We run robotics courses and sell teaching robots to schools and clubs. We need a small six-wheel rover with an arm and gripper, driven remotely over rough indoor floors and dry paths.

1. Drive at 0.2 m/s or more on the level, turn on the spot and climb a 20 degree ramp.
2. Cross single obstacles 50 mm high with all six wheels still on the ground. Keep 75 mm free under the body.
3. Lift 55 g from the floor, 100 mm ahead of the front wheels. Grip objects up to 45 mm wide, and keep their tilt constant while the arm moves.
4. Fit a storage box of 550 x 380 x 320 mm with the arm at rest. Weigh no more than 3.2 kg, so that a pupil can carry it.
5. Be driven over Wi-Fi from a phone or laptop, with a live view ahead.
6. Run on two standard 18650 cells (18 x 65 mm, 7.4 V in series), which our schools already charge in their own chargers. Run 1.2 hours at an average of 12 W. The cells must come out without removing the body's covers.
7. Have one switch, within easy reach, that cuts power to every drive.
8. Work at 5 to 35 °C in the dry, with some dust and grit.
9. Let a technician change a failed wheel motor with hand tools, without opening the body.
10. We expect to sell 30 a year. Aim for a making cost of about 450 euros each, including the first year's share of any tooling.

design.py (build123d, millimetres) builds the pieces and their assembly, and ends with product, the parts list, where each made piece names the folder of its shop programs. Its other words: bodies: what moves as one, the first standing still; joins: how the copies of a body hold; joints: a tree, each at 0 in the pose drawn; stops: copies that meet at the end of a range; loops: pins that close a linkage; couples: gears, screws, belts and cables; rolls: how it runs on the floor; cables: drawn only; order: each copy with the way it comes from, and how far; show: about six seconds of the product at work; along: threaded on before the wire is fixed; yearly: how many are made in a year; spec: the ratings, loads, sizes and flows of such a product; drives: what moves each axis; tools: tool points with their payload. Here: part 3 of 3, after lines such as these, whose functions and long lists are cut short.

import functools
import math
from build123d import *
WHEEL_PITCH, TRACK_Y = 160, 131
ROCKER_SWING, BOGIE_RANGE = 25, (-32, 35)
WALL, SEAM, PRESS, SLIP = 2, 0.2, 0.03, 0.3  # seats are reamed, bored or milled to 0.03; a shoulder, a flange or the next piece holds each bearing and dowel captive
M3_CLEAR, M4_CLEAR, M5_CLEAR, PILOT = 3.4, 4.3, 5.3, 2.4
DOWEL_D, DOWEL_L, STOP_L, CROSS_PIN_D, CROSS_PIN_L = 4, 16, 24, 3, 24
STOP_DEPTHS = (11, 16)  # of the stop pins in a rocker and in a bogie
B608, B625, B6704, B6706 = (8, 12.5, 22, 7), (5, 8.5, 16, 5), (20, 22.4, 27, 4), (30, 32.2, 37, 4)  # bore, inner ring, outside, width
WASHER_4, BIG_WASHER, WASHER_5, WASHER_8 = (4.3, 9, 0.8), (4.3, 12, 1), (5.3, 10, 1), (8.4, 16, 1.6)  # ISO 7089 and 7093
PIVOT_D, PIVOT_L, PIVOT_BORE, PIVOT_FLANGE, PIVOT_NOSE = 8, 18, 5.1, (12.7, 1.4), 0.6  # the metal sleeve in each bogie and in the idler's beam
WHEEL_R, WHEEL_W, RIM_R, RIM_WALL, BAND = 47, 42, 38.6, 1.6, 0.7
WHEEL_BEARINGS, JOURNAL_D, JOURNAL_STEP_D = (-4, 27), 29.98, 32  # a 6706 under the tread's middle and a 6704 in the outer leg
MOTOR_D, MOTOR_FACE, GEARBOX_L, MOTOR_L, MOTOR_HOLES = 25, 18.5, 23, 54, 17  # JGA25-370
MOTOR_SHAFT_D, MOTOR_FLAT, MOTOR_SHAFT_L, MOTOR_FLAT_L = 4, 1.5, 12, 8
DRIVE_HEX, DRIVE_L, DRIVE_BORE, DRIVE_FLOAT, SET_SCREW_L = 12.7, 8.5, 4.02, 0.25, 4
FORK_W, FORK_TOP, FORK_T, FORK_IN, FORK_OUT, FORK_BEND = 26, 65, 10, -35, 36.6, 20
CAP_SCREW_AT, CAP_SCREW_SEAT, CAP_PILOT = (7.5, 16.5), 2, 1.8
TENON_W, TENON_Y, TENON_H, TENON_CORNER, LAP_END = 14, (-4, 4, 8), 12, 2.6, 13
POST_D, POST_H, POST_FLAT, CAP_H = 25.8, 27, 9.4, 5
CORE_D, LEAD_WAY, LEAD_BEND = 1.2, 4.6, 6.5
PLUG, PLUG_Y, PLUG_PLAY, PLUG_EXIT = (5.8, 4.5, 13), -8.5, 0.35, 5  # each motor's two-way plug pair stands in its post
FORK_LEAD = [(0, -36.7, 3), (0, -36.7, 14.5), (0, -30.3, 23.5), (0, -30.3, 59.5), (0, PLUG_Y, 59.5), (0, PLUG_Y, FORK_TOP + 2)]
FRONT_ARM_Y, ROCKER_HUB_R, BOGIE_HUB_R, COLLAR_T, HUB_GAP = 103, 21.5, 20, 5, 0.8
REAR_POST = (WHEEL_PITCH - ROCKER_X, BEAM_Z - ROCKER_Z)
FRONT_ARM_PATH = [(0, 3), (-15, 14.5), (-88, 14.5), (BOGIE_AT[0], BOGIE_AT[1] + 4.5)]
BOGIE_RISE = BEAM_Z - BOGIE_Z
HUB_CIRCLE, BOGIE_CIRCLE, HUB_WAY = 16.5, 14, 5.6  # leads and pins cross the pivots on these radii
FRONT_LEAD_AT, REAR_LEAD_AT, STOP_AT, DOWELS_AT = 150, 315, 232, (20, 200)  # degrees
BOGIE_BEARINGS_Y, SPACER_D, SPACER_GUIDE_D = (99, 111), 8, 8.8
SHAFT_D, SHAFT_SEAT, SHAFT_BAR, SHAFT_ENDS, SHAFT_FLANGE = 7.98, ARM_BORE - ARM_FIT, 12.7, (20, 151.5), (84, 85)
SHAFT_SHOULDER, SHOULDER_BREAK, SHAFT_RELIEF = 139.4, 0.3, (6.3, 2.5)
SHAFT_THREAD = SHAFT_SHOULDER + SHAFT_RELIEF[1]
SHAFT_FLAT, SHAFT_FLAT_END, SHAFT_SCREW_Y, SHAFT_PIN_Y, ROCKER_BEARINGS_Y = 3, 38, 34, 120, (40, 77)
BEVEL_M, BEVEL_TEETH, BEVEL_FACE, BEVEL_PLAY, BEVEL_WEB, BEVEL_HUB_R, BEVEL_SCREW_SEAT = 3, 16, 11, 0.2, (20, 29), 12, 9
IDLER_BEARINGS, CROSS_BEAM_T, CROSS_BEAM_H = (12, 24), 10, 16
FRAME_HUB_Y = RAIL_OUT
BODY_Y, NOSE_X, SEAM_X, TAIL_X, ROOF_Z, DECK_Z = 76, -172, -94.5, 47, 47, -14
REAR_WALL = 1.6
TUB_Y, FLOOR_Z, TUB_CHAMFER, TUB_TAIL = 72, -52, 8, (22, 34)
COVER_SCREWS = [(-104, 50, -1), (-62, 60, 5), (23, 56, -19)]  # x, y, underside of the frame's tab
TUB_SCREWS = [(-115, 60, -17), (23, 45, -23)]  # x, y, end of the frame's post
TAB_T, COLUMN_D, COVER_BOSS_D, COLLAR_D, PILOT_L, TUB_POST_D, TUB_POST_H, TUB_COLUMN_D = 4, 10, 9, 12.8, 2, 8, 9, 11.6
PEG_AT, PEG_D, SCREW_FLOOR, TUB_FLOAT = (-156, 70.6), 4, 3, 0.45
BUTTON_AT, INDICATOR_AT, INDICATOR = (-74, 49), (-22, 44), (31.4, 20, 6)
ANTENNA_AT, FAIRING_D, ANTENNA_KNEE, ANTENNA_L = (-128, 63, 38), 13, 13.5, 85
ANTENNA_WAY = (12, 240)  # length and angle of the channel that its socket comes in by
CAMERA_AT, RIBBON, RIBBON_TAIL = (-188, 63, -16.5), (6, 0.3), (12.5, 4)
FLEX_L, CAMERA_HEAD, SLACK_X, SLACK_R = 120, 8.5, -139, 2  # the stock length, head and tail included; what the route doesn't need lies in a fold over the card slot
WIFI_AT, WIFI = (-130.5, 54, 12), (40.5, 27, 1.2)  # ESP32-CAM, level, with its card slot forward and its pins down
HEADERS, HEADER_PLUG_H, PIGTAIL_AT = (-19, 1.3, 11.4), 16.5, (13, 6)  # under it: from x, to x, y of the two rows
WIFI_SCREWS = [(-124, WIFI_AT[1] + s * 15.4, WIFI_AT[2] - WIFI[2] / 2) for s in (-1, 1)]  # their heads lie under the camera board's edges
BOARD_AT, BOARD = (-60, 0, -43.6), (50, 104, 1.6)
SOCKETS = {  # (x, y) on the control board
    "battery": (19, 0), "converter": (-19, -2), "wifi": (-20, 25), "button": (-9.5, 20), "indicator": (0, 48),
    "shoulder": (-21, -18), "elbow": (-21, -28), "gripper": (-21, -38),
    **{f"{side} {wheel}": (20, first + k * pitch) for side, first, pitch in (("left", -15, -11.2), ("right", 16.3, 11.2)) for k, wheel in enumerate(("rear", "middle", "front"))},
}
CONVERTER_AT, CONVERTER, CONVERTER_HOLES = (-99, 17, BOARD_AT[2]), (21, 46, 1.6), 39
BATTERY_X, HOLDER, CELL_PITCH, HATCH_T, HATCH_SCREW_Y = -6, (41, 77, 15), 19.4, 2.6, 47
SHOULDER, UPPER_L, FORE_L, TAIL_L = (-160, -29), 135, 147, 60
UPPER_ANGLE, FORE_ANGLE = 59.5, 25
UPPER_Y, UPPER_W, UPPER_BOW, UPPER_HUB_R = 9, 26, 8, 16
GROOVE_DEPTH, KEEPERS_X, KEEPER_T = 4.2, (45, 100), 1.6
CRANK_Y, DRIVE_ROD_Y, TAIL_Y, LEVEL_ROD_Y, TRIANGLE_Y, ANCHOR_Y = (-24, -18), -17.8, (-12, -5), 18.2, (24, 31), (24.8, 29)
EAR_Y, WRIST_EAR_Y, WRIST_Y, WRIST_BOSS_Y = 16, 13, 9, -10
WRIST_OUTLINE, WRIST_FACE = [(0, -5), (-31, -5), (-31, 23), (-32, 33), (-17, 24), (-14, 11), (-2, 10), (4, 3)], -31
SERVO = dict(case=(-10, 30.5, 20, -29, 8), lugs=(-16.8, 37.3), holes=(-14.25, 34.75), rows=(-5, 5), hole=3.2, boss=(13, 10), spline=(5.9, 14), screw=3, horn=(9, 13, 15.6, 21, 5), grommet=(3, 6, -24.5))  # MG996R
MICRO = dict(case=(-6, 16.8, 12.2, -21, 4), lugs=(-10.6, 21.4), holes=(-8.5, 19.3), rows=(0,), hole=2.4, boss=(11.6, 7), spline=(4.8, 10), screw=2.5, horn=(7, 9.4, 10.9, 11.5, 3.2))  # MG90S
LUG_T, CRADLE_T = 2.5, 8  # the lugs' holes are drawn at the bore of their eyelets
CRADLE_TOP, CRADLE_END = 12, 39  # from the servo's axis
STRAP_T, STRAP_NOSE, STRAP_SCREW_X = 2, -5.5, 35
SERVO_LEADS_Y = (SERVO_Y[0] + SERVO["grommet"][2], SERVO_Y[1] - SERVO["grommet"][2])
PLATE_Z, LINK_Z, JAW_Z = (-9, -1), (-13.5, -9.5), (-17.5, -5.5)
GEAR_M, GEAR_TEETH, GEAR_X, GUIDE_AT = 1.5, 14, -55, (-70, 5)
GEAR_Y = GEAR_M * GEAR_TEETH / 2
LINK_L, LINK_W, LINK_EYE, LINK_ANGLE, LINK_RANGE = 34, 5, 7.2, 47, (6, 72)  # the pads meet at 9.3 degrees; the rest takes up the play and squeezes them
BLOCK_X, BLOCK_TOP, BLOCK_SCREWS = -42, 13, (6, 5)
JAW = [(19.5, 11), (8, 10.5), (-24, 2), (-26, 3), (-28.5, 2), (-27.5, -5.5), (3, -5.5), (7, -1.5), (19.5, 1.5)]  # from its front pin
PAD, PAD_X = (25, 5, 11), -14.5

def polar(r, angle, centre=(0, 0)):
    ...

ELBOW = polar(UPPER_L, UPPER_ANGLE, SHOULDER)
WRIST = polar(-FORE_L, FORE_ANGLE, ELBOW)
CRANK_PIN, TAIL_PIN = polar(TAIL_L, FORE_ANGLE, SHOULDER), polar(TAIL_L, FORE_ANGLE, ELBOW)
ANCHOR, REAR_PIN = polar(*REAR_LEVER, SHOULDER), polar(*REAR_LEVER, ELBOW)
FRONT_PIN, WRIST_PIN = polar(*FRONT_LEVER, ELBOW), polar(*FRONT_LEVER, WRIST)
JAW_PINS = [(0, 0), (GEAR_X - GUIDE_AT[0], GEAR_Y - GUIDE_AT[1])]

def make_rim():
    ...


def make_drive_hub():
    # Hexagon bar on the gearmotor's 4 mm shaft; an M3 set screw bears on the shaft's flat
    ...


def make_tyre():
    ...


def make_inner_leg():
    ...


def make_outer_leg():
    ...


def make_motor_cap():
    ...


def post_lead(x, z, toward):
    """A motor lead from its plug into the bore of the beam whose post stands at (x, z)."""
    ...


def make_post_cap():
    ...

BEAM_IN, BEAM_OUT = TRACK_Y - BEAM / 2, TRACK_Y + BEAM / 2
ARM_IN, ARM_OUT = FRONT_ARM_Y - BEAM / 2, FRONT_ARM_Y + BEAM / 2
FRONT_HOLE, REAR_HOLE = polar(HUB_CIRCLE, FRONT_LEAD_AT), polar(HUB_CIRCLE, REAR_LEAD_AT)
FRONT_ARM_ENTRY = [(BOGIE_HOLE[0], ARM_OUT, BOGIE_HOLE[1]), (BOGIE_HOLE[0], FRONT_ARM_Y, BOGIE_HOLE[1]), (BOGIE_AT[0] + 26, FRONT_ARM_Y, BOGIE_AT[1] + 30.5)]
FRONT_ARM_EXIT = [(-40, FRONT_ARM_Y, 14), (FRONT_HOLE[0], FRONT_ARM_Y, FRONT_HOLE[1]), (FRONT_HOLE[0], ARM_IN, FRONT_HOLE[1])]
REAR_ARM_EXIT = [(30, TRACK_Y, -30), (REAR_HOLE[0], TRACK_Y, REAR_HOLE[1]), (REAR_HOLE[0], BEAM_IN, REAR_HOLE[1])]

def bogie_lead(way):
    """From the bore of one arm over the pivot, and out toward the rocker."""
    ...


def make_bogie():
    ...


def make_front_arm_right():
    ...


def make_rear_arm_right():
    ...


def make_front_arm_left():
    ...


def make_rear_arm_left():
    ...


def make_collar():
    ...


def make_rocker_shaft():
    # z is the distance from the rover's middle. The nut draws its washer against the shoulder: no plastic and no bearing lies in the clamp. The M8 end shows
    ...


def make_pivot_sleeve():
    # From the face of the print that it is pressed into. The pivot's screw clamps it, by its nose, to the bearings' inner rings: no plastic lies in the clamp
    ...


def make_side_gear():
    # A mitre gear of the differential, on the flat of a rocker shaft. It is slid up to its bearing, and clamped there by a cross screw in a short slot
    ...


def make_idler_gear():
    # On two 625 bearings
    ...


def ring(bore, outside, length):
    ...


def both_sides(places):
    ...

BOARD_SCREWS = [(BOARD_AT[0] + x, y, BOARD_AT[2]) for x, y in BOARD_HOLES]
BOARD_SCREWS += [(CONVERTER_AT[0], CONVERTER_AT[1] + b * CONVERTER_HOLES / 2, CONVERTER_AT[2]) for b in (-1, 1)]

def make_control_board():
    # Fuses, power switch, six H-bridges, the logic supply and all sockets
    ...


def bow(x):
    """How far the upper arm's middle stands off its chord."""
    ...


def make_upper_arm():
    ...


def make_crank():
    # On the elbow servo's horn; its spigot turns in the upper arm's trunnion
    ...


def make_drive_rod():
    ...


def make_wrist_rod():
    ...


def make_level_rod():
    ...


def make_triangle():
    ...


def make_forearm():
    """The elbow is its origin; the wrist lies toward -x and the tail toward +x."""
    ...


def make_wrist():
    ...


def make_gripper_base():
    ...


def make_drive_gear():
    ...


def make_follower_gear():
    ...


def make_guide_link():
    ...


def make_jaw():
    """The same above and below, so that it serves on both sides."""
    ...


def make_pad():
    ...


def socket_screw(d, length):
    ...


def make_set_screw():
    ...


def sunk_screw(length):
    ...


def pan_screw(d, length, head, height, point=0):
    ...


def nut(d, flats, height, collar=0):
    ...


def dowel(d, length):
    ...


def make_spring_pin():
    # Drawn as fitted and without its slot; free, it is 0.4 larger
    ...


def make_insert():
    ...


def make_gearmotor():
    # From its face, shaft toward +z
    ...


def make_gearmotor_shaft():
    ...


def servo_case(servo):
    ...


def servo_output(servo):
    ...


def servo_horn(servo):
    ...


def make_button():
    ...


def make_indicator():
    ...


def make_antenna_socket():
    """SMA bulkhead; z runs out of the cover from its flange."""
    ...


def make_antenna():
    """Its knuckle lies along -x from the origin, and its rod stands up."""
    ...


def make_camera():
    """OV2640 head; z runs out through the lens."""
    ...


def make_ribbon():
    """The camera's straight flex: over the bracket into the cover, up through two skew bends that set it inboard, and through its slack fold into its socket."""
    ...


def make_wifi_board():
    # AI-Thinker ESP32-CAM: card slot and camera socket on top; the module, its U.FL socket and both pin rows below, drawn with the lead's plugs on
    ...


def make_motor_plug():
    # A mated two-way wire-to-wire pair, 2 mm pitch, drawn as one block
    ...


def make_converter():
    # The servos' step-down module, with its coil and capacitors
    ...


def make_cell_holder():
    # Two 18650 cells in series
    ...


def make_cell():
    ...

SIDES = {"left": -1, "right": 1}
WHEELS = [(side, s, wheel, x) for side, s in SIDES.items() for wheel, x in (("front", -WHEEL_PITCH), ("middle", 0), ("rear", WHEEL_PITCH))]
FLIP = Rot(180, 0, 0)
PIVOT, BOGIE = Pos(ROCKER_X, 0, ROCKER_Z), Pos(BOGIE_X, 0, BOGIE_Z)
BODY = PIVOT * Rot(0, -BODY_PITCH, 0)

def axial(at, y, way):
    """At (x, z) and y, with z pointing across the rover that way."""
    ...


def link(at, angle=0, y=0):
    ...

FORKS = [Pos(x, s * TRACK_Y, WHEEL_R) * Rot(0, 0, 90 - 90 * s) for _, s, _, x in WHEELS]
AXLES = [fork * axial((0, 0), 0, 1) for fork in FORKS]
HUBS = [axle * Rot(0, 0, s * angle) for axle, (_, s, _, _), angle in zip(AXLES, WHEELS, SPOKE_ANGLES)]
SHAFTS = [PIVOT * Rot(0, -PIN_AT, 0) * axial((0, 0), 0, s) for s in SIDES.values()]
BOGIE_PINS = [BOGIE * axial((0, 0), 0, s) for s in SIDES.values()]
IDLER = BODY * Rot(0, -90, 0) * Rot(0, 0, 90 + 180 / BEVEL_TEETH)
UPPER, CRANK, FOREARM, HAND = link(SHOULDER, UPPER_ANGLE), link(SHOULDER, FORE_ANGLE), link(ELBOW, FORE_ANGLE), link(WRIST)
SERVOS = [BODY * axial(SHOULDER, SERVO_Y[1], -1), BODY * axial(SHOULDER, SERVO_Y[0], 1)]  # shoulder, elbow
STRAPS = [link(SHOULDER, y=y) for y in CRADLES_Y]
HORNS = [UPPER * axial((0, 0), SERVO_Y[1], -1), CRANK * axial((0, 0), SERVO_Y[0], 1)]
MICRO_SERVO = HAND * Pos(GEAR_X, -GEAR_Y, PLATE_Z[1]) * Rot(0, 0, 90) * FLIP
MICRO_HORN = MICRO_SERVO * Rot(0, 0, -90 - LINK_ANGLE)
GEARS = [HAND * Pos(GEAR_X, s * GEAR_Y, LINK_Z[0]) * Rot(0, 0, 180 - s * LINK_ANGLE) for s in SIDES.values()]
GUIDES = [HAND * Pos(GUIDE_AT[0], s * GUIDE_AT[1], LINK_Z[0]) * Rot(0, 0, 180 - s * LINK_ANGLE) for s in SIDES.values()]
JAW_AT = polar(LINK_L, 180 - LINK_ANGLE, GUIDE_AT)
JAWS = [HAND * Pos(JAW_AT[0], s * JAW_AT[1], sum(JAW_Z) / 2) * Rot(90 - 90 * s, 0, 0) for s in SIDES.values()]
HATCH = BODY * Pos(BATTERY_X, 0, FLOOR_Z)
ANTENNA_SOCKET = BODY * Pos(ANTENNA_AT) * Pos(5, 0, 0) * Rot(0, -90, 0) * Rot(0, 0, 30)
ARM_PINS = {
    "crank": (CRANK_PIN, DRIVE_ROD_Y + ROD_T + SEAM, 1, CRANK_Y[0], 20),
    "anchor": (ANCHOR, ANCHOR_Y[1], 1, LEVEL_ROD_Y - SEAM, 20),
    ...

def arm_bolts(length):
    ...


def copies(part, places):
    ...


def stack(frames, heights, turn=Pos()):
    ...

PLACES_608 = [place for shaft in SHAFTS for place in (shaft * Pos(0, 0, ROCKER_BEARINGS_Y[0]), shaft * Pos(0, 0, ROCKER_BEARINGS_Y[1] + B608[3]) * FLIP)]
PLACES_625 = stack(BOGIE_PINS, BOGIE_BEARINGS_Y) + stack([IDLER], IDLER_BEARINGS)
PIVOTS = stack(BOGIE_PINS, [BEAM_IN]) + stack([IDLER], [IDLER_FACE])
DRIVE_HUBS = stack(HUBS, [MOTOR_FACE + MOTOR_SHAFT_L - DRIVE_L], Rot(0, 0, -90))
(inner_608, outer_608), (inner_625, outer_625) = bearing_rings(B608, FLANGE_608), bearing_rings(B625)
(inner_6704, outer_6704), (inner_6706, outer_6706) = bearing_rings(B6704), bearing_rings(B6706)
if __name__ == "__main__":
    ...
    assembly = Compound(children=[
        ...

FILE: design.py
        PIVOT * make_front_arm_left(),  # Rocker front left-1
        PIVOT * make_front_arm_right(),  # Rocker front right-1
        PIVOT * make_rear_arm_left(),  # Rocker rear left-1
        PIVOT * make_rear_arm_right(),  # Rocker rear right-1
        *copies(make_collar(), [PIVOT * Pos(0, s * (ARM_IN - COLLAR_T / 2), 0) for s in SIDES.values()]),  # Collar
        *copies(make_rocker_shaft(), SHAFTS),  # Rocker shaft
        *copies(make_side_gear(), SHAFTS),  # Side gear
        IDLER * make_idler_gear(),  # Idler gear-1
        *copies(make_pivot_sleeve(), PIVOTS),  # Pivot sleeve
        *copies(ring(M5_CLEAR, SPACER_D, BOGIE_BEARINGS_Y[1] - BOGIE_BEARINGS_Y[0] - B625[3]), stack(PLACES_625[::2], [B625[3]])),  # Bearing spacer
        *copies(make_bogie(), [BOGIE * Rot(0, 0, 90 - 90 * s) for s in SIDES.values()]),  # Bogie
        *copies(make_inner_leg(), FORKS),  # Fork inner leg
        *copies(make_outer_leg(), FORKS),  # Fork outer leg
        *copies(make_motor_cap(), FORKS),  # Motor cap
        *copies(make_post_cap(), stack(FORKS, [FORK_TOP + POST_H])),  # Post cap
        *copies(make_rim(), HUBS),  # Rim
        *copies(make_tyre(), HUBS),  # Tyre
        *copies(make_gearmotor(), stack(AXLES, [MOTOR_FACE])),  # Gearmotor
        *copies(make_gearmotor_shaft(), stack(HUBS, [MOTOR_FACE])),  # Gearmotor shaft
        *copies(make_drive_hub(), DRIVE_HUBS),  # Drive hub
        *copies(make_set_screw(), stack(DRIVE_HUBS, [DRIVE_L / 2], axial((0, 0), MOTOR_FLAT + SET_SCREW_L, 1))),  # Hub set screw
        *copies(make_motor_plug(), stack(FORKS, [FORK_TOP - SEAM], Pos(0, PLUG_Y, 0))),  # Motor plug
        *copies(inner_6706, stack(AXLES, WHEEL_BEARINGS[:1])),  # Bearing 6706 inner
        *copies(outer_6706, stack(AXLES, WHEEL_BEARINGS[:1])),  # Bearing 6706 outer
        *copies(inner_6704, stack(AXLES, WHEEL_BEARINGS[1:])),  # Bearing 6704 inner
        *copies(outer_6704, stack(AXLES, WHEEL_BEARINGS[1:])),  # Bearing 6704 outer
        *copies(inner_608, PLACES_608),  # Bearing 608 inner
        *copies(outer_608, PLACES_608),  # Bearing 608 outer
        *copies(inner_625, PLACES_625),  # Bearing 625 inner
        *copies(outer_625, PLACES_625),  # Bearing 625 outer
        *copies(ring(*WASHER_5), stack(PIVOTS, [PIVOT_L])),  # Pivot washer
        *copies(ring(*WASHER_8), stack(SHAFTS, [SHAFT_SHOULDER])),  # Rocker washer
        *copies(nut(8, 13, 6.8, 9.2), stack(SHAFTS, [SHAFT_SHOULDER + WASHER_8[2]])),  # Rocker nut
        *copies(make_spring_pin(), stack(SHAFTS, [SHAFT_PIN_Y], Rot(0, 90, 0) * Pos(0, 0, -CROSS_PIN_L / 2))),  # Cross pin
        *copies(socket_screw(3, 20), stack(SHAFTS, [SHAFT_SCREW_Y], Pos(BEVEL_SCREW_SEAT, 0, 0) * Rot(0, 90, 0))),  # Side gear screw
        *copies(dowel(DOWEL_D, DOWEL_L), [PIVOT * axial(polar(HUB_CIRCLE, a), s * (BEAM_IN - DOWEL_L / 2), s) for s in SIDES.values() for a in DOWELS_AT]),  # Dowel
        *copies(dowel(DOWEL_D, STOP_L), [PIVOT * axial(polar(HUB_CIRCLE, STOP_AT), s * (ARM_IN + STOP_DEPTHS[0]), -s) for s in SIDES.values()]
                + [BOGIE * axial(polar(BOGIE_CIRCLE, 270), s * (BEAM_IN + STOP_DEPTHS[1]), -s) for s in SIDES.values()]),  # Stop pin
        *copies(socket_screw(5, 45), stack(PIVOTS[:2], [PIVOT_L + WASHER_5[2]])),  # Bogie screw
        IDLER * Pos(0, 0, IDLER_BEARINGS[0]) * FLIP * socket_screw(5, 45),  # Idler screw-1
        *copies(nut(5, 8, 4.7, 6.2), stack(BOGIE_PINS, [BOGIE_BEARINGS_Y[0]], FLIP) + stack(PIVOTS[2:], [PIVOT_L + WASHER_5[2]])),  # Lock nut M5
        *copies(sunk_screw(6), [axle * Pos(s * MOTOR_HOLES / 2, 0, MOTOR_FACE + 2.5) for axle in AXLES for s in (-1, 1)]),  # Motor screw
        *copies(pan_screw(2.2, 6.5, 4.2, 1.8, 1.8), [fork * axial(CAP_SCREW_AT, FORK_IN - CAP_SCREW_SEAT, -1) for fork in FORKS] + stack(STRAPS, [CRADLE_TOP + STRAP_T], Pos(STRAP_SCREW_X, 0, 0))),  # Cap screw
        *copies(socket_screw(3, 25), stack(FORKS, [FORK_TOP + POST_H + CAP_H - 3])),  # Post screw
        *copies(make_insert(), stack(FORKS, [FORK_TOP + TENON_H]) + [BODY * Pos(x, y, z + TAB_T) * FLIP for x, y, z in both_sides(COVER_SCREWS)]
                + [HATCH * Pos(0, s * HATCH_SCREW_Y, 0) * FLIP for s in SIDES.values()] + [BODY * Pos(at) * FLIP for at in both_sides(TUB_SCREWS)]),  # Insert
        *copies(socket_screw(3, 12), [BODY * Pos(x, y, z - SCREW_FLOOR) * FLIP for x, y, z in both_sides(COVER_SCREWS)]),  # Cover screw
        *copies(socket_screw(3, 8), [BODY * Pos(x, y, z - SCREW_FLOOR) * FLIP for x, y, z in both_sides(TUB_SCREWS)]),  # Bottom screw
        *copies(sunk_screw(8), [HATCH * Pos(0, s * HATCH_SCREW_Y, -HATCH_T) * FLIP for s in SIDES.values()]),  # Hatch screw
        UPPER * make_upper_arm(),  # Upper arm-1
        CRANK * make_crank(),  # Crank-1
        FOREARM * make_forearm(),  # Forearm-1
        link(ELBOW) * make_triangle(),  # Triangle-1
        link(CRANK_PIN, UPPER_ANGLE, DRIVE_ROD_Y) * make_drive_rod(),  # Drive rod-1
        link(ANCHOR, UPPER_ANGLE, LEVEL_ROD_Y) * make_level_rod(),  # Level rod-1
        link(FRONT_PIN, FORE_ANGLE, LEVEL_ROD_Y) * make_wrist_rod(),  # Wrist rod-1
        HAND * make_wrist(),  # Wrist-1
        *arm_bolts(20),  # Rod bolt
        *arm_bolts(35),  # Wrist bolt
        *arm_bolts(45),  # Wrist top bolt
        *arm_bolts(55),  # Elbow bolt
        *copies(nut(4, 7, 3.2, 5), [BODY * axial(at, y, -way) for at, _, way, y, _ in ARM_PINS.values()]),  # Lock nut M4
        *copies(ring(*BIG_WASHER), [BODY * axial(ELBOW, TRIANGLE_Y[1] + SEAM, 1), BODY * axial(ELBOW, -EAR_Y, -1)]),  # Elbow washer
        *copies(ring(*WASHER_4), [BODY * axial(TAIL_PIN, DRIVE_ROD_Y - SEAM, -1), BODY * axial(TAIL_PIN, TAIL_Y[1], 1)]),  # Tail washer
        *copies(servo_case(SERVO), SERVOS),  # Arm servo
        *copies(servo_output(SERVO), HORNS),  # Arm servo output
        *copies(servo_horn(SERVO), HORNS),  # Arm servo horn
        *copies(socket_screw(3, 8), stack(HORNS, [2 * SERVO["horn"][2] - SERVO["horn"][1]])),  # Horn screw
        *copies(pan_screw(2.9, 9.5, 5.5, 2.4, 2.3), [servo * Pos(x, y, -LUG_T) * FLIP for servo in SERVOS for x in SERVO["holes"] for y in SERVO["rows"]]),  # Servo screw
        HAND * make_gripper_base(),  # Gripper base-1
        MICRO_SERVO * servo_case(MICRO),  # Gripper servo-1
        MICRO_HORN * servo_output(MICRO),  # Gripper servo output-1
        MICRO_HORN * servo_horn(MICRO),  # Gripper servo horn-1
        MICRO_HORN * Pos(0, 0, PLATE_Z[1] - LINK_Z[0]) * pan_screw(2.5, 6, 5, 2.1),  # Micro horn screw-1
        *copies(pan_screw(2, 7, 4, 1.6, 1.2), [MICRO_SERVO * Pos(x, 0, -LUG_T) * FLIP for x in MICRO["holes"]]),  # Micro servo screw
        GEARS[0] * make_drive_gear(),  # Drive gear-1
        GEARS[1] * make_follower_gear(),  # Follower gear-1
        *copies(make_guide_link(), GUIDES),  # Guide link
        *copies(make_jaw(), JAWS),  # Jaw
        *copies(make_pad(), [jaw * Pos(PAD_X, JAW[5][1], 0) * Rot(90, 0, 0) for jaw in JAWS]),  # Jaw pad
        *copies(socket_screw(3, 12), [HAND * Pos(JAW_AT[0] + x, s * (JAW_AT[1] + y), JAW_Z[1]) for s in SIDES.values() for x, y in JAW_PINS]
                + stack(GUIDES, [-SEAM], FLIP) + [HAND * Pos(WRIST_FACE - 5, s * BLOCK_SCREWS[0], BLOCK_SCREWS[1]) * Rot(0, -90, 0) for s in SIDES.values()]),  # Gripper screw
        GEARS[1] * Pos(0, 0, -SEAM) * FLIP * socket_screw(3, 8),  # Gear screw-1
        BODY * Pos(BOARD_AT) * make_control_board(),  # Control board-1
        BODY * Pos(CONVERTER_AT) * make_converter(),  # Servo converter-1
        *copies(pan_screw(3, 8, 8, 2.2, 2.3), [BODY * Pos(x, y, z + BOARD[2]) for x, y, z in BOARD_SCREWS] + [BODY * Pos(at) * FLIP for at in WIFI_SCREWS]),  # Board screw
        HATCH * make_cell_holder(),  # Cell holder-1
        *copies(make_cell(), [HATCH * axial((s * CELL_PITCH / 2, 11), -s * 32.5, s) for s in (-1, 1)]),  # Cell
        BODY * Pos(*BUTTON_AT, ROOF_Z) * make_button(),  # Power button-1
        BODY * Pos(*BUTTON_AT, ROOF_Z - REAR_WALL) * FLIP * nut(12, 14, 2.5),  # Button nut-1
        BODY * Pos(*INDICATOR_AT, ROOF_Z) * make_indicator(),  # Charge indicator-1
        BODY * Pos(WIFI_AT) * make_wifi_board(),  # Camera board-1
        BODY * Pos(CAMERA_AT) * Pos(2, 0, 0) * Rot(0, -90, 0) * make_camera(),  # Camera-1
        BODY * make_ribbon(),  # Camera ribbon-1
        ANTENNA_SOCKET * make_antenna_socket(),  # Antenna socket-1
        ANTENNA_SOCKET * Pos(0, 0, 2.5) * nut(6.35, 8, 2),  # Antenna nut-1
        BODY * Pos(ANTENNA_AT) * make_antenna(),  # Antenna-1
    ])


# ================================================================ Product
def spot(place, *xyz):
    return [round(v, 3) for v in (place * Pos(*xyz)).position]


def way(place, *xyz):
    return [round(v, 5) for v in (place * Pos(*xyz)).position - place.position]


def named(piece, *numbers):
    return [f"{piece}-{n}" for n in numbers]

def printed(name, finish):
    """PLA, or PETG where a motor warms it."""
    return {"folder": name.lower().replace(" ", "_"), "material": "PETG" if name in ("Fork inner leg", "Motor cap", "Rim") else "PLA", "finish": finish}


def bought(name, finish=None, grams=None, material=None, threads=None, **more):
    return {key: value for key, value in dict(bought=name, finish=finish, grams=grams, material=material, threads=threads, **more).items() if value}


def thread(male, d, pitch, start, end, x=0):
    return {"male": male, "d": d, "pitch": pitch, "from": [x, 0, start], "to": [x, 0, end]}


def tapped_m3(start, end):
    return {"male": False, "d": 3, "pitch": 0.5, "from": start, "to": end}


TEAL, BLACK, GREY = "#0f97a8 plastic", "#232120 plastic", "#666260 plastic"
PRINTS = {
    TEAL: ["Bottom", "Servo strap", "Battery hatch", "Rear cover", "Front cover left", "Front cover right", "Camera bracket", "Collar", "Upper arm", "Crank", "Forearm", "Triangle", "Wrist",
           "Drive gear", "Follower gear", "Guide link", "Jaw"],
    BLACK: ["Frame", "Rocker front left", "Rocker front right", "Rocker rear left", "Rocker rear right", "Side gear", "Idler gear", "Bogie",
            "Fork inner leg", "Fork outer leg", "Motor cap", "Post cap", "Drive rod", "Level rod", "Wrist rod", "Gripper base"],
    GREY: ["Rim"],
}
GEARMOTOR = "JGA25-370 DC gear motor 6 V, 103:1, 60 rpm, 1.1 A stall"
ARM_SERVO = "MG996R metal-gear servo 6 V, 1.08 N m stall, with potentiometer"
GRIPPER_SERVO = "MG90S metal-gear micro servo 6 V, 0.22 N m stall, with potentiometer"
pieces = {
    **{name: printed(name, finish) for finish, names in PRINTS.items() for name in names},
    "Tyre": {"folder": "tyre", "material": "TPU", "finish": "black rubber"},
    "Jaw pad": {"folder": "jaw_pad", "material": "foam", "finish": "#3a3532 foam"},
    "Rocker shaft": {"folder": "rocker_shaft", "material": "free-cutting steel 11SMnPb30", "finish": "steel", "threads": [
        thread(True, 8, 1.25, SHAFT_THREAD, SHAFT_ENDS[1]), tapped_m3(*[[x, 0, SHAFT_SCREW_Y] for x in (SHAFT_FLAT, -SHAFT_D / 2)])]},
    "Drive hub": {"folder": "drive_hub", "material": "aluminium 6061-T6", "finish": "aluminium", "threads": [tapped_m3(*[[0, d / 2, DRIVE_L / 2] for d in (DRIVE_HEX, DRIVE_BORE)])]},
    "Pivot sleeve": {"folder": "pivot_sleeve", "material": "aluminium 6061-T6", "finish": "aluminium"},
    "Control board": {"folder": "control_board", "material": "FR4", "finish": "green"},
    "Gearmotor": bought(GEARMOTOR, "steel", 88, "steel", [thread(False, 3, 0.5, 0, -5, s * MOTOR_HOLES / 2) for s in (-1, 1)]),
    "Gearmotor shaft": bought(GEARMOTOR, "steel", 1.6, "steel"),
    "Arm servo": bought(ARM_SERVO, "black plastic", 52, "ABS"),
    "Arm servo output": bought(ARM_SERVO, "brass", 3, "brass", [thread(False, 3, 0.5, SERVO["spline"][1], SERVO["spline"][1] - 5.5)]),
    "Arm servo horn": bought("single-arm servo horn, 25-tooth spline", "black plastic", 1, "PA6"),
    "Gripper servo": bought(GRIPPER_SERVO, "black plastic", 12.4, "ABS"),
    "Gripper servo output": bought(GRIPPER_SERVO, "brass", 1, "brass", [thread(False, 2.5, 0.45, MICRO["spline"][1], MICRO["spline"][1] - 5.5)]),
    "Gripper servo horn": bought("single-arm micro servo horn, 21-tooth spline", "black plastic", 0.3, "PA6"),
    "Servo converter": bought("step-down converter module 7.4 V to 6 V, 8 A", "blue", 14, "FR4"),
    "Cell holder": bought("holder for two 18650 cells in series, 7.4 V 2.6 Ah, 10 A leaf contacts, with 10 A protection board and thermistor", "black plastic", 20, "PA6"),
    "Cell": bought("18650 lithium-ion cell, high-drain, 3.7 V 2.6 Ah, 20 A continuous", "green", 45, "steel"),
    "Motor plug": bought("two-way wire-to-wire connector, plug and socket, 2 mm pitch, 2 A", "white plastic", 0.3, "PA6"),
    "Power button": bought("12 mm latching push button, IP65, yellow ring light", "stainless steel", 7, "stainless steel", [thread(True, 12, 0.75, 0, -12)]),
    "Button nut": bought("panel nut M12 x 0.75", "stainless steel", 1.5, "stainless steel", [thread(False, 12, 0.75, 0, 2.5)]),
    "Charge indicator": bought("2S lithium charge indicator module, 5 mA", "black plastic", 6, "FR4"),
    "Camera board": bought("ESP32-CAM Wi-Fi controller board, 5 V 0.3 A", "black", 8, "FR4"),
    "Camera": bought("OV2640 camera head with wide-angle lens", "black plastic", 2, "ABS"),
    "Camera ribbon": bought(f"OV2640 flexible printed circuit board, 24 ways, {FLEX_L} mm", "#d9741c plastic", 0.3, "PET", flexible=True),
    "Antenna socket": bought("RP-SMA bulkhead socket with U.FL pigtail", "brass", 3, "brass", [thread(True, 6.35, 0.7, 0, 10)]),
    "Antenna nut": bought("SMA panel nut 1/4-36", "brass", 0.5, "brass", [thread(False, 6.35, 0.7, 0, 2)]),
    "Antenna": bought("2.4 GHz rod antenna, RP-SMA, with knuckle", "black plastic", 8, "TPE", [{"male": False, "d": 6.35, "pitch": 0.7, "from": [0, 0, 0], "to": [-6, 0, 0]}]),
    "Gripper screw": bought("thread-forming socket cap screw 3 x 12 for plastics", "stainless steel", 1, "stainless steel", [thread(True, 3, -0.5, 0, -12)]),
    "Gear screw": bought("thread-forming socket cap screw 3 x 8 for plastics", "stainless steel", 0.8, "stainless steel", [thread(True, 3, -0.5, 0, -8)]),
    "Bogie screw": bought("ISO4762 M5x45", "stainless steel"),
    "Post screw": bought("ISO4762 M3x25", "stainless steel"),
    "Cross pin": bought("ISO 8752 spring pin 3 x 24", "blackened steel", 0.85, "spring steel"),
    "Cap screw": bought("TAPPING 2.2x6.5", "blackened steel"),
    "Board screw": bought("thread-forming washer-head screw 3 x 8 for plastics", "zinc steel", 0.8, "steel", [thread(True, 3, -0.5, 0, -8)]),
    "Micro servo screw": bought("thread-forming pan-head screw 2 x 7 for plastics", "zinc steel", 0.2, "steel", [thread(True, 2, -0.8, 0, -7)]),
    "Bearing spacer": bought("aluminium spacer 5.3 x 8 x 7", "aluminium", 0.5, "aluminium 6061-T6"),
    **{f"Bearing {size} {ring}": bought(name, "steel", grams, "bearing steel 100Cr6") for size, (name, weights) in {
        608: ("F608-2RS flanged ball bearing 8 x 22 x 7", (4, 9)), 6704: ("6704-2RS ball bearing 20 x 27 x 4", (2, 3.8)), 6706: ("6706-2RS ball bearing 30 x 37 x 4", (2.8, 4.8)),
        625: ("625-2RS ball bearing 5 x 16 x 5", (1.4, 3.6)),
    }.items() for ring, grams in zip(("inner", "outer"), weights)},
    "Elbow washer": bought("ISO 7093 large washer M4", "zinc steel", 0.8, "steel"),
    **{name: bought(size) for name, size in {
        "Rocker nut": "ISO7040 M8", "Lock nut M5": "ISO7040 M5", "Lock nut M4": "ISO10511 M4", "Insert": "INSERT M3x5",
        "Dowel": "ISO2338 4x16", "Stop pin": "ISO2338 4x24",
        "Idler screw": "ISO4762 M5x45", "Motor screw": "ISO10642 M3x6",
        "Tail washer": "ISO7089 M4", "Pivot washer": "ISO7089 M5", "Rocker washer": "ISO7089 M8", "Hub set screw": "ISO4026 M3x4", "Side gear screw": "ISO4762 M3x20",
        "Cover screw": "ISO4762 M3x12", "Bottom screw": "ISO4762 M3x8", "Hatch screw": "ISO10642 M3x8", "Horn screw": "ISO4762 M3x8", "Micro horn screw": "ISO7045 M2.5x6",
        "Rod bolt": "ISO4017 M4x20", "Wrist bolt": "ISO4017 M4x35", "Wrist top bolt": "ISO4017 M4x45", "Elbow bolt": "ISO4017 M4x55",
        "Servo screw": "TAPPING 2.9x9.5",
    }.items()},
}

ACROSS, TO_LEFT = [0, 1, 0], [0, -1, 0]
UP, DOWN, REARWARD, FORWARD = way(BODY, 0, 0, 1), way(BODY, 0, 0, -1), way(BODY, 1, 0, 0), way(BODY, -1, 0, 0)


def fork_copies(n):
    return [f"{piece}-{n}" for piece in ("Fork inner leg", "Fork outer leg", "Motor cap", "Cap screw", "Post cap", "Post screw", "Insert", "Gearmotor", "Motor plug", "Bearing 6706 inner", "Bearing 6704 outer")] + named("Motor screw", 2 * n - 1, 2 * n)


def hinge(name, on, moves, at, axis=TO_LEFT, **more):
    return {"name": name, "type": "hinge", "on": on, "moves": moves, "at": at, "axis": axis, **more}


def pin(at):
    return spot(BODY, at[0], 0, at[1])


bodies = {
    "chassis": ["Frame-1"],
    "idler": ["Idler gear-1", *named("Bearing 625 outer", 5, 6)],
    "upper arm": ["Upper arm-1", "Arm servo output-1", "Arm servo horn-1", "Horn screw-1"],
    "crank": ["Crank-1", "Arm servo output-2", "Arm servo horn-2", "Horn screw-2", "Rod bolt-1", "Lock nut M4-1"],
    "drive rod": ["Drive rod-1"],
    "level rod": ["Level rod-1"],
    "wrist rod": ["Wrist rod-1"],
    "triangle": ["Triangle-1", *named("Rod bolt", 4, 5), *named("Lock nut M4", 4, 5)],
    "forearm": ["Forearm-1", "Rod bolt-3", "Wrist bolt-1", "Elbow bolt-1", *named("Lock nut M4", 3, 6, 8), *named("Elbow washer", 1, 2), *named("Tail washer", 1, 2)],
    "wrist": ["Wrist-1", "Wrist top bolt-1", "Lock nut M4-7", "Gripper base-1", "Gripper servo-1", *named("Micro servo screw", 1, 2), *named("Gripper screw", 5, 6, 7, 8), "Gear screw-1"],
    "left gear": ["Drive gear-1", "Gripper servo output-1", "Gripper servo horn-1", "Micro horn screw-1"],
    "right gear": ["Follower gear-1"],
}
joins = [
    *[[f"Bearing 625 outer-{n}", "Idler gear-1", "press"] for n in (5, 6)], ["Pivot sleeve-3", "Frame-1", "press"],
    # All inserts are melted in, and hold by their knurl
    *[[f"Insert-{n}", owner, "press"] for n, owner in enumerate(["Front cover left-1", "Front cover right-1", *4 * ["Rear cover-1"], *2 * ["Bottom-1"], *4 * ["Frame-1"]], 7)],
    # The horns are pushed on splines, and held by their screws
    *[[f"Arm servo horn-{n}", f"Arm servo output-{n}", "press"] for n in (1, 2)], ["Gripper servo horn-1", "Gripper servo output-1", "press"],
    ["Cell holder-1", "Battery hatch-1", "glue"], ["Charge indicator-1", "Rear cover-1", "glue"],
    ["Camera bracket-1", "Front cover right-1", "glue"], ["Camera-1", "Camera bracket-1", "glue"],
    ["Camera ribbon-1", "Camera-1", "solder"],  # the camera is sold on its ribbon
    ["Camera ribbon-1", "Camera board-1", "press"],  # the socket's latch grips the ribbon's tail
    *[[f"Cell-{n}", "Cell holder-1", "snap"] for n in (1, 2)],  # past the holder's lips, between its spring contacts
]
joints = [
    hinge("shoulder", "chassis", "upper arm", pin(SHOULDER), range=[-3, 85]),
    # The crank sets the forearm's angle to the body; the controller narrows its range as the upper arm nears either end of its own
    hinge("elbow", "chassis", "crank", pin(SHOULDER), range=[-25, 55], after={"shoulder": 55}),
    hinge("forearm", "upper arm", "forearm", pin(ELBOW)),
    hinge("drive rod", "crank", "drive rod", pin(CRANK_PIN)),
    hinge("triangle", "upper arm", "triangle", pin(ELBOW)),
    hinge("level rod", "chassis", "level rod", pin(ANCHOR)),
    hinge("wrist", "forearm", "wrist", pin(WRIST)),
    hinge("wrist rod", "triangle", "wrist rod", pin(FRONT_PIN)),
    hinge("gripper", "wrist", "left gear", spot(GEARS[0], 0, 0, 0), UP, range=[a - LINK_ANGLE for a in LINK_RANGE]),
    hinge("follower gear", "wrist", "right gear", spot(GEARS[1], 0, 0, 0), UP),
    hinge("differential", "chassis", "idler", spot(BODY, 0, 0, 0), FORWARD),
]
loops = [{"between": pair, "at": pin(at), "axis": ACROSS} for pair, at in ((["drive rod", "forearm"], TAIL_PIN), (["level rod", "triangle"], REAR_PIN), (["wrist rod", "wrist"], WRIST_PIN))]
stops, drives = [], []
for n, (side, s) in enumerate(SIDES.items(), 1):
    two = (2 * n - 1, 2 * n)
    bodies[f"{side} rocker"] = [f"Rocker front {side}-1", f"Rocker rear {side}-1",
                                *[f"{piece}-{n}" for piece in ("Collar", "Rocker shaft", "Side gear", "Side gear screw", "Cross pin", "Rocker washer", "Rocker nut", "Stop pin")],
                                *[f"{piece}-{k}" for piece in ("Dowel", "Bearing 625 outer", "Bearing 608 inner") for k in two], *fork_copies(3 * n)]
    bodies[f"{side} bogie"] = [*[f"{piece}-{n}" for piece in ("Bogie", "Bogie screw", "Lock nut M5", "Pivot sleeve", "Pivot washer", "Bearing spacer")], f"Stop pin-{2 + n}", *named("Bearing 625 inner", *two),
                               *fork_copies(3 * n - 2), *fork_copies(3 * n - 1)]
    bodies[f"{side} guide"] = [f"Guide link-{n}"]
    bodies[f"{side} jaw"] = [f"Jaw-{n}", f"Jaw pad-{n}", *named("Gripper screw", *two)]
    joins += [[f"Jaw pad-{n}", f"Jaw-{n}", "glue"], [f"Cross pin-{n}", f"Rocker shaft-{n}", "press"], [f"Stop pin-{n}", f"Collar-{n}", "press"],
              *[[copy, f"Bogie-{n}", "press"] for copy in (f"Stop pin-{2 + n}", f"Pivot sleeve-{n}")],
              *[[copy, f"Rocker front {side}-1", "press"] for copy in (f"Stop pin-{n}", *named("Dowel", *two), *named("Bearing 625 outer", *two))],
              *[[f"Bearing 608 outer-{k}", "Frame-1", "press"] for k in two]]
    joints += [
        # The ground moves rockers and bogies, and holds them: a wheel rises over an obstacle while the others stay down
        hinge(f"{side} rocker", "chassis", f"{side} rocker", spot(PIVOT, 0, s * FRAME_HUB_Y, 0), ACROSS, range=[-ROCKER_SWING, ROCKER_SWING], holds_by="load", lifted=True),
        hinge(f"{side} bogie", f"{side} rocker", f"{side} bogie", spot(BOGIE, 0, s * BEAM_IN, 0), ACROSS, range=list(BOGIE_RANGE), holds_by="load", lifted=True),
        hinge(f"{side} jaw", f"{side} gear", f"{side} jaw", spot(GEARS[n - 1], LINK_L, 0, 0), UP),
        hinge(f"{side} guide", "wrist", f"{side} guide", spot(GUIDES[n - 1], 0, 0, 0), UP),
    ]
    loops.append({"between": [f"{side} guide", f"{side} jaw"], "at": spot(GUIDES[n - 1], LINK_L, 0, 0), "axis": UP})
    for rocker_end, bogie_end in zip((-ROCKER_SWING, ROCKER_SWING), BOGIE_RANGE):
        stops += [{"joint": f"{side} rocker", "at": rocker_end, "between": [f"Stop pin-{n}", "Frame-1"]},
                  {"joint": f"{side} bogie", "at": bogie_end, "between": [f"Stop pin-{2 + n}", f"Rocker front {side}-1"]}]
for n, (side, s, wheel, x) in enumerate(WHEELS, 1):
    name = f"{side} {wheel} wheel"
    bodies[name] = [f"{piece}-{n}" for piece in ("Rim", "Tyre", "Gearmotor shaft", "Drive hub", "Hub set screw", "Bearing 6706 outer", "Bearing 6704 inner")]
    joins.append([f"Tyre-{n}", f"Rim-{n}", "press"])  # stretched on, its bead and its three keys in the rim's grooves
    joins += [[f"Bearing 6706 outer-{n}", f"Rim-{n}", "press"], [f"Bearing 6704 inner-{n}", f"Rim-{n}", "press"], [f"Insert-{n}", f"Fork inner leg-{n}", "press"]]
    joints.append(hinge(name, f"{side} {'rocker' if wheel == 'rear' else 'bogie'}", name, [x, s * TRACK_Y, WHEEL_R]))
    drives.append({"joint": name, "by": [f"Gearmotor-{n}", f"Gearmotor shaft-{n}"], "rated": 0.2, "peak": 0.7, "speed": 360})  # the speed is that without load
drives += [  # the servos have no continuous rating: half of stall stands for it
    {"joint": "shoulder", "by": ["Arm servo-1", "Arm servo output-1"], "rated": 0.54, "peak": 1.08, "speed": 400},
    {"joint": "elbow", "by": ["Arm servo-2", "Arm servo output-2"], "rated": 0.54, "peak": 1.08, "speed": 400},
    {"joint": "gripper", "by": ["Gripper servo-1", "Gripper servo output-1"], "rated": 0.11, "peak": 0.22, "speed": 600},
]


# Each fork is a plug-in unit: its motor's short lead ends in a plug in the post. The long leads are drawn through the beams on a wire, with their
# contacts already crimped; the housings click on afterwards, and come off again with a pin. Their slack lies in the beams' bores.
# The gripper servo's own lead is lengthened to reach the board.
# The leads of the button, the indicator, the camera board and the cells have the slack to be unplugged with their cover off: each lies in a service loop.
# The cells' loop lies left of the holder, clear of the gears, and follows the hatch out, so that the cells come out for charging with the lead plugged in.
PIN_STEPS = {"battery": (0, -3.96), "converter": (0, -3.96), "indicator": (2.5, 0), "wifi": (0, -2.5), **{servo: (0, -2.54) for servo in ("shoulder", "elbow", "gripper")}}  # JST VH, XH and servo headers
TWIN, SERVO_CORES = ("red plastic", "black plastic"), ("#f08a1c plastic", "#d0341a plastic", "#6a3018 plastic")


def on(body, place, points, s=1):
    return [(body, Vector(spot(place, x, s * y, z))) for x, y, z in points]


def cable(d, finish, points):
    """Runs straight between the points and rounds each corner to a little over three diameters."""
    heading = lambda a, b: (b[1] - a[1]).normalized()
    through = [(*points[0], heading(*points[:2]))]
    for before, (body, corner), after in zip(points, points[1:], points[2:]):
        come, go = heading(before, (body, corner)), heading((body, corner), after)
        back = max(3.2 * d * math.tan(math.radians(come.get_angle(go)) / 2), 1)
        through += [(body, corner - come * back, come), (body, corner + go * back, go)]
    through.append((*points[-1], heading(*points[-2:])))
    return {"d": d, "finish": finish, "through": [[body, [round(v, 2) for v in at], [round(v, 4) for v in toward]] for body, at, toward in through]}


def plug(socket, pin, height):
    """Down to one pin of a socket on the control board; the pins count from its middle."""
    x, y = (board + middle + pin * step for board, middle, step in zip(BOARD_AT, SOCKETS[socket], PIN_STEPS.get(socket, (0, 2.5))))
    return on("chassis", BODY, [(x, y, height), (x, y, BOARD_AT[2] + BOARD[2])])


def cores(d, finishes, points, socket=None, height=-22, flat=0):
    """A lead of several cores side by side, the first to its socket's pin 1; over its first flat points they lie in a row across the rover."""
    lead = []
    for k, finish in enumerate(finishes):
        pin = k - (len(finishes) - 1) / 2
        aside = Vector(1, 1, 1).normalized() * d * pin
        moved = [(body, at + (Vector(0, d * pin, 0) if n < flat else aside)) for n, (body, at) in enumerate(points)]
        lead.append(cable(d, finish, moved + (plug(socket, pin, height + aside.Z) if socket else [])))
    return lead


def motor_lead(k):
    side, s, wheel, x = WHEELS[k]
    rocker, carrier = f"{side} rocker", f"{side} {'rocker' if wheel == 'rear' else 'bogie'}"
    if wheel == "rear":
        points = on(rocker, PIVOT, [*post_lead(*REAR_POST, -1), (38, TRACK_Y, REAR_POST[1] + 1), *REAR_ARM_EXIT[:2], (REAR_HOLE[0], FRAME_HUB_Y + 2, REAR_HOLE[1])], s)
        points += on("chassis", PIVOT, [(REAR_HOLE[0], 56, REAR_HOLE[1])], s) + on("chassis", BODY, [(-8, 48, -22)], s)
    else:
        end = 1 if wheel == "middle" else -1
        beside = lambda path: [(a + end * 0.8, b + end * 0.8, c + end * 0.5) for a, b, c in path]
        points = on(carrier, BOGIE, [*post_lead(end * WHEEL_PITCH / 2, BOGIE_RISE, -end), *bogie_lead(end)], s)
        points += on(rocker, PIVOT, beside([*FRONT_ARM_ENTRY[1:], (FRONT_ARM_PATH[2][0], FRONT_ARM_Y, FRONT_ARM_PATH[2][1] - 2), *FRONT_ARM_EXIT[:2], (FRONT_HOLE[0], FRAME_HUB_Y + 2, FRONT_HOLE[1])]), s)
        points += on("chassis", PIVOT, beside([(FRONT_HOLE[0], 58, FRONT_HOLE[1])]), s) + on("chassis", BODY, [(-22 + end * 1.2, 55, 0), (-22 + end * 1.2, 52 - end * 2, -19)], s)
    return cores(CORE_D, TWIN, on(carrier, FORKS[k], FORK_LEAD)) + cores(CORE_D, TWIN, points, f"{side} {wheel}")


def servo_lead(y, socket, points, height):
    """Out of the grommet, up in the frame's notch, and back along the top of the case."""
    x, z = SHOULDER[0] + SERVO["case"][0] - SERVO["grommet"][0], SHOULDER[1]
    over = z + SERVO["case"][2] / 2 + CORE_D
    start = [(x, y, z), (x - 4, y, z), (x - 4, y, over - 4.7), (x + 1, y, over), (SHOULDER[0] + SERVO["case"][1], y, over)]
    return cores(CORE_D, SERVO_CORES, on("chassis", BODY, start + points), socket, height, len(start))


def gripper_strand(k, finish):
    y, lane = 1.7 + 1.3 * k, 1.3 * (k - 1)
    return cable(CORE_D, finish, on("wrist", HAND, [(GEAR_X - lane, MICRO["case"][0] - GEAR_Y, 14), (GEAR_X - lane, -23, 14), (GEAR_X + 1 - lane, -20, 26), (-47 - lane, y - 6, 24), (-40, y - 2, 16.5), (-14, y - 2, 16)])
                 + on("forearm", FOREARM, [(-128, y - 2, 10.5), (-60, y, 14), (-22, y, 18), (10, y, 17)])
                 + on("upper arm", UPPER, [(UPPER_L + 15, y, -10), (UPPER_L, y, -16), *[(x, y, bow(x) - UPPER_W / 2 + GROOVE_DEPTH - 1.1) for x in (115, 92, 70, 50, 30)], (20, y, -19)])
                 + on("chassis", BODY, [(-134, y, -42), (-118, y - 4, -40), (-112, y - 4, -22), (-88, y - 4, -20)]) + plug("gripper", k - 1, -26 + lane))


def chassis_lead(d, finishes, points, socket=None, height=-22):
    return cores(d, finishes, on("chassis", BODY, points), socket, height)


# Rails: two high-drain cells (20 A) give 7.4 V (8.4 V full, 6 V flat) through the holder's 10 A contacts and protection board, the battery lead,
#   a 7 A slow fuse and a P-MOSFET, which the power button switches; the button thus cuts every drive. The cells are charged outside.
#   The rover takes 1.6 A in use, 6.6 A with all six wheels stalled and 5.5 A with all three servos stalled; the controller doesn't move the arm while it drives.
# 7.4 V, 6 x 1.15 A: a DRV8251A bridge for each gearmotor, at 90% duty at most; its limit is set from the 5 V rail, and so lets the full stall torque through at any charge.
#   A 0.5 A resettable fuse in each motor's line carries the rated 0.4 A, and cuts a jammed wheel off before its sleeve warms.
# 6 V, 5.7 A at stall: the servo converter, by a four-core lead to and from the board; it feeds the shoulder and elbow servos through 1.5 A resettable fuses,
#   and the gripper servo through one of 0.75 A, so that no three-core lead carries more than 3 A for long.
# 5 V, 0.5 A: the board's AP63205; it feeds the ESP32-CAM by a nine-core lead, which brings back four bridge signals (two a side) and three servo signals.
# The camera hangs on its ribbon, the antenna on its pigtail, and the charge indicator on the switched 7.4 V. Each servo reads its own potentiometer.
WIFI_PLUG = (WIFI_AT[0] + sum(HEADERS[:2]) / 2, WIFI_AT[1] - HEADERS[2], WIFI_AT[2] - WIFI[2] / 2 - HEADER_PLUG_H)
PIGTAIL_END = (WIFI_AT[0] + PIGTAIL_AT[0] + 1.3, WIFI_AT[1] + PIGTAIL_AT[1], WIFI_AT[2] - WIFI[2] / 2 - 2.4)
cables = [
    *[core for k in range(len(WHEELS)) for core in motor_lead(k)],
    *[gripper_strand(k, finish) for k, finish in enumerate(SERVO_CORES)],
    *servo_lead(SERVO_LEADS_Y[1], "shoulder", [(-108, 36, -24), (-90, 20, -24)], -24),
    *servo_lead(SERVO_LEADS_Y[0], "elbow", [(-122, -48, -18), (-110, -38, -25), (-94, -33, -29)], -29),
    *chassis_lead(2, TWIN, [(BATTERY_X, -HOLDER[1] / 2 + 3, FLOOR_Z + HOLDER[2]), (BATTERY_X, -HOLDER[1] / 2 + 3, -28), (10, -42, -30), (10, -60, -34), (-27, -60, -34), (-30, -32, -28)], "battery", -24),
    *chassis_lead(1.6, TWIN + TWIN[::-1], [(CONVERTER_AT[0] + 6, CONVERTER_AT[1] + 13, CONVERTER_AT[2] + CONVERTER[2]), (CONVERTER_AT[0] + 6, CONVERTER_AT[1] + 13, -28)], "converter", -28),
    *chassis_lead(CORE_D, 2 * TWIN, [(*BUTTON_AT, ROOF_Z - 18), (*BUTTON_AT, 21), (-44, 35, 21), (-44, 35, 12), (*BUTTON_AT, 5), (*BUTTON_AT, -30)], "button", -30),
    *chassis_lead(CORE_D, TWIN, [(INDICATOR_AT[0] - 19, INDICATOR_AT[1], ROOF_Z - INDICATOR[2] - 1.2), (INDICATOR_AT[0] - 19, INDICATOR_AT[1], 31), (-2, 50, 31), (-2, 50, 16)], "indicator", 14),
    *chassis_lead(3, ["grey plastic"], [WIFI_PLUG, (*WIFI_PLUG[:2], -14.6), (-118, 42, -14.6), (-102, 38, -14.6), (-56, 42, -14.6), (-56, 18, -17)], "wifi", -20),
    *chassis_lead(1.1, ["black plastic"], [(ANTENNA_AT[0] + 12, *ANTENNA_AT[1:]), (-110, *ANTENNA_AT[1:]), (-106, 61, 22), (-106, *PIGTAIL_END[1:]), PIGTAIL_END]),
]


# ---- Order of assembly
# Motor, post, horn, side gear and set screws get a thread lock that suits plastics. The arm's lock nuts are set only to take out the play.
# Each side of the suspension is built on its shaft, which a vice holds by the gear's flat. The rocker nut clamps steel only and gets 9 N m, of which its nylon takes 6 at most.
# The tyres slide on wetted with alcohol. The camera's ribbon is latched in its socket on the bench, and slips into the cover's notch as the board goes in.
# The three M5 pivots clamp metal only, and get 3 N m. The frame's inner bearings are drawn in with a bolt through the bore.
def put(names, toward=None, travel=40):
    step = {"put": [names] if isinstance(names, str) else names}
    return {**step, "from": toward, "travel": travel} if toward else step


def put_by(name, *moves):
    """Comes in by several straight moves of the body's frame, listed from its place outward."""
    return {"put": [name], "path": [way(BODY, *move) for move in moves]}


def group(name, *steps):
    return {"group": name, "steps": list(steps)}


def bearing(size, n, toward, travel=25):
    return put([f"Bearing {size} inner-{n}", f"Bearing {size} outer-{n}"], toward, travel)


def wheel_unit(n, s):
    out, inward = [0, s, 0], [0, -s, 0]
    return [
        group(f"wheel {n}", put(f"Rim-{n}"), bearing(6706, n, inward, 30), bearing(6704, n, out, 10), put(f"Tyre-{n}", inward, 50)),
        group(f"fork {n}", put(f"Fork inner leg-{n}"), put(f"Insert-{n}", [0, 0, 1], 10), put([f"Gearmotor-{n}", f"Gearmotor shaft-{n}"], inward, 75),
              put(named("Motor screw", 2 * n - 1, 2 * n), out, 15), put(f"Motor cap-{n}", inward, 10), put(f"Cap screw-{n}", inward, 12),
              put(f"Drive hub-{n}", out, 12), put(f"Hub set screw-{n}", way(HUBS[n - 1], 1, 0, 0), 10),
              put(f"@wheel {n}", out, 60), put(f"Fork outer leg-{n}", out, 50), put(f"Motor plug-{n}", [0, 0, 1], 15)),
    ]


def hang_fork(n):
    return [put(f"@fork {n}", [0, 0, -1], 30), put(f"Post cap-{n}", [0, 0, 1], 10), put(f"Post screw-{n}", [0, 0, 1], 35)]


def suspension(n, side, s):
    out, inward, (a, b) = [0, s, 0], [0, -s, 0], (2 * n - 1, 2 * n)
    return [
        *[step for k in (3 * n - 2, 3 * n - 1, 3 * n) for step in wheel_unit(k, s)],
        group(f"{side} bogie", put(f"Bogie-{n}"), put(f"Pivot sleeve-{n}", inward, 25), put(f"Stop pin-{2 + n}", inward, 20), *hang_fork(3 * n - 2), *hang_fork(3 * n - 1),
              put(f"Pivot washer-{n}", out, 12), put(f"Bogie screw-{n}", out, 60)),
        group(f"{side} front arm", put(f"Rocker front {side}-1"), bearing(625, a, inward), put(f"Bearing spacer-{n}", out, 25), bearing(625, b, out), put(f"Stop pin-{n}", inward, 20),
              put(f"Collar-{n}", inward, 20), put(named("Dowel", a, b), out, 20), put(f"@{side} bogie", out, 90), put(f"Lock nut M5-{n}", inward, 20)),
        group(f"{side} rear arm", put(f"Rocker rear {side}-1"), *hang_fork(3 * n)),
        group(f"{side} side", put(f"Rocker shaft-{n}"), put(f"@{side} front arm", out, 90), put(f"Cross pin-{n}", way(SHAFTS[n - 1], 1, 0, 0), 30), put(f"@{side} rear arm", out, 60),
              put(f"Rocker washer-{n}", out, 20), put(f"Rocker nut-{n}", out, 20)),
    ]


def hang_side(n, side, s):
    """One hand holds the gear against its bearing, in mesh with the idler; the other pushes the side's shaft in, and rocks it until its flat enters."""
    return [put_by(f"Side gear-{n}", (10, 0, 0), (0, 0, 70)), put(f"@{side} side", [0, s, 0], 90), put(f"Side gear screw-{n}", way(SHAFTS[n - 1], 1, 0, 0), 50)]


def arm_pin(bolt, name, travel=30):
    n, toward = list(ARM_PINS).index(name) + 1, ARM_PINS[name][2]
    return [put(bolt, [0, toward, 0], travel), put(f"Lock nut M4-{n}", [0, -toward, 0], 12)]


def servo_unit(n, lever_copy, toward):
    return [put([f"Arm servo-{n}", f"Arm servo output-{n}"]), put(f"Arm servo horn-{n}", toward, 10), put(lever_copy, toward, 20), put(f"Horn screw-{n}", toward, 40)]


order = [
    put("Frame-1"), put(named("Insert", 15, 16, 17, 18), DOWN, 10), put("Pivot sleeve-3", REARWARD, 25),
    *[step for n, s in ((1, -1), (2, 1)) for step in (bearing(608, 2 * n - 1, [0, -s, 0]), bearing(608, 2 * n, [0, s, 0]))],
    group("idler", put("Idler gear-1"), bearing(625, 5, REARWARD), put("Bearing spacer-3", FORWARD, 20), bearing(625, 6, FORWARD), put("Idler screw-1", REARWARD, 48)),
    put_by("@idler", (32, 0, 0), (0, 0, 60)), put("Pivot washer-3", FORWARD, 12), put("Lock nut M5-3", FORWARD, 15),
    *suspension(1, "left", -1), *suspension(2, "right", 1),
    *hang_side(1, "left", -1), *hang_side(2, "right", 1),
    group("elbow drive", *servo_unit(2, "Crank-1", ACROSS), put("Drive rod-1", ACROSS, 20), *arm_pin("Rod bolt-1", "crank")),
    group("arm drives", *servo_unit(1, "Upper arm-1", TO_LEFT), put("@elbow drive", TO_LEFT, 30)),
    group("bottom", put("Bottom-1"), put(named("Insert", 13, 14), DOWN, 10),
          put(["Control board-1", "Servo converter-1"], UP, 60), put(named("Board screw", *range(1, 7)), UP, 60), put("@arm drives", UP, 60),
          *[put_by(f"Servo screw-{n}", (0, s * 12, 0), (-20, 0, 0)) for s, pair in ((1, (1, 2)), (-1, (5, 6))) for n in pair],
          put(named("Servo screw", 3, 4), ACROSS, 15), put(named("Servo screw", 7, 8), TO_LEFT, 15),
          put(named("Servo strap", 1, 2), UP, 10), put(named("Cap screw", 7, 8), UP, 10), put("Level rod-1", UP, 40), *arm_pin("Rod bolt-2", "anchor")),
    put_by("@bottom", (0, 0, -50), (-260, 0, 0)), put(named("Bottom screw", 1, 2, 3, 4), DOWN, 50),
    group("rear cover", put("Rear cover-1"), put(named("Insert", 9, 10, 11, 12), DOWN, 10), put("Power button-1", UP, 25), put("Button nut-1", DOWN, 25), put("Charge indicator-1", DOWN, 15)),
    put_by("@rear cover", (0, 0, 28), (60, 0, 20), (0, 0, 60)), put(named("Cover screw", 3, 4, 5, 6), DOWN, 70),
    group("left cover", put("Front cover left-1"), put("Insert-7", DOWN, 10)),
    group("camera", put("Camera-1"), put("Camera ribbon-1", UP, 15)),
    group("camera board", put("Camera board-1"), put("@camera", FORWARD, 30)),
    group("right cover", put("Front cover right-1"), put("Insert-8", DOWN, 10), put_by("Antenna socket-1", (10.5, 0, 0), (0, *polar(*ANTENNA_WAY)), (-6, 0, -45)), put("Antenna nut-1", FORWARD, 12), put("Antenna-1", FORWARD, 10),
          put("@camera board", DOWN, 60), put(named("Board screw", 7, 8), DOWN, 12), put("Camera bracket-1", DOWN, 30)),
    put("@left cover", UP, 80), put("Cover screw-1", DOWN, 70), put("@right cover", UP, 80), put("Cover screw-2", DOWN, 70),
    group("battery", put("Battery hatch-1"), put("Cell holder-1", UP, 10), put(named("Cell", 1, 2), UP, 25)),
    put("@battery", DOWN, 30), put(named("Hatch screw", 1, 2), DOWN, 12),
    put("Forearm-1", way(FOREARM, 0, 0, 1), 50), put("Triangle-1", ACROSS, 20), put("Elbow washer-1", ACROSS, 10), put("Elbow washer-2", TO_LEFT, 10),
    *arm_pin("Elbow bolt-1", "elbow", 60), group("tail bolt", put("Rod bolt-3"), put("Tail washer-1", ACROSS, 25)),
    put("@tail bolt", TO_LEFT, 30), put("Tail washer-2", ACROSS, 12), put("Lock nut M4-3", ACROSS, 12), *arm_pin("Rod bolt-4", "rear"),
    group("left jaw", put("Jaw-1"), put("Jaw pad-1", ACROSS, 10)),
    group("right jaw", put("Jaw-2"), put("Jaw pad-2", TO_LEFT, 10)),
    group("gripper", put("Wrist-1"), put("Gripper base-1", FORWARD, 20), put(named("Gripper screw", 7, 8), FORWARD, 20),
          put(["Gripper servo-1", "Gripper servo output-1"], UP, 30), put(named("Micro servo screw", 1, 2), UP, 12), put("Gripper servo horn-1", DOWN, 10),
          put("Drive gear-1", DOWN, 10), put("Micro horn screw-1", DOWN, 10), put("Follower gear-1", DOWN, 10), put("Gear screw-1", DOWN, 12),
          put(named("Guide link", 1, 2), DOWN, 10), put(named("Gripper screw", 5, 6), DOWN, 15),
          put("@left jaw", TO_LEFT, 25), put("@right jaw", ACROSS, 25), put(named("Gripper screw", 1, 2, 3, 4), UP, 15)),
    put("@gripper", FORWARD, 40), *arm_pin("Wrist bolt-1", "wrist", 40),
    put("Wrist rod-1", way(FOREARM, 0, 0, 1), 30), *arm_pin("Rod bolt-5", "front"), *arm_pin("Wrist top bolt-1", "wrist top", 50),
]

product = {
    "name": "Six-wheel rocker-bogie rover robot with arm and gripper",
    "yearly": 30,
    "pieces": pieces,
    "bodies": bodies,
    "joins": joins,
    "joints": joints,
    "stops": stops,
    "loops": loops,
    "couples": [
        {"follows": "differential", "drive": "left rocker", "ratio": 1, "between": ["Idler gear-1", "Side gear-1"]},
        {"follows": "right rocker", "drive": "differential", "ratio": -1, "between": ["Side gear-2", "Idler gear-1"]},
        {"follows": "follower gear", "drive": "gripper", "ratio": -1, "between": ["Follower gear-1", "Drive gear-1"]},
    ],
    "drives": drives,
    "tools": [{"on": "Gripper base-1", "at": spot(HAND, JAW_AT[0] + PAD_X, 0, sum(JAW_Z) / 2), "payload_kg": 0.055}],
    "rolls": {"along": [-1, 0, 0], "wheels": [[f"{side} {wheel} wheel", f"Tyre-{n}"] for n, (side, _, wheel, _) in enumerate(WHEELS, 1)]},
    "cables": cables,
    "order": order,
    "show": [
        {"move": {"roll": 250}, "seconds": 1.5},
        {"move": {"shoulder": 70, "elbow": 35, "gripper": 25}, "seconds": 1.5},
        {"move": {"gripper": -39}, "seconds": 0.6},
        {"move": {"shoulder": 25, "elbow": -20}, "seconds": 1.4},
        {"move": {"roll": 0, "shoulder": 0, "elbow": 0}, "seconds": 1.5},
    ],
    "spec": {"grams": 2500, "volts": 7.4, "watts": 12, "run_hours": 1.2},
}
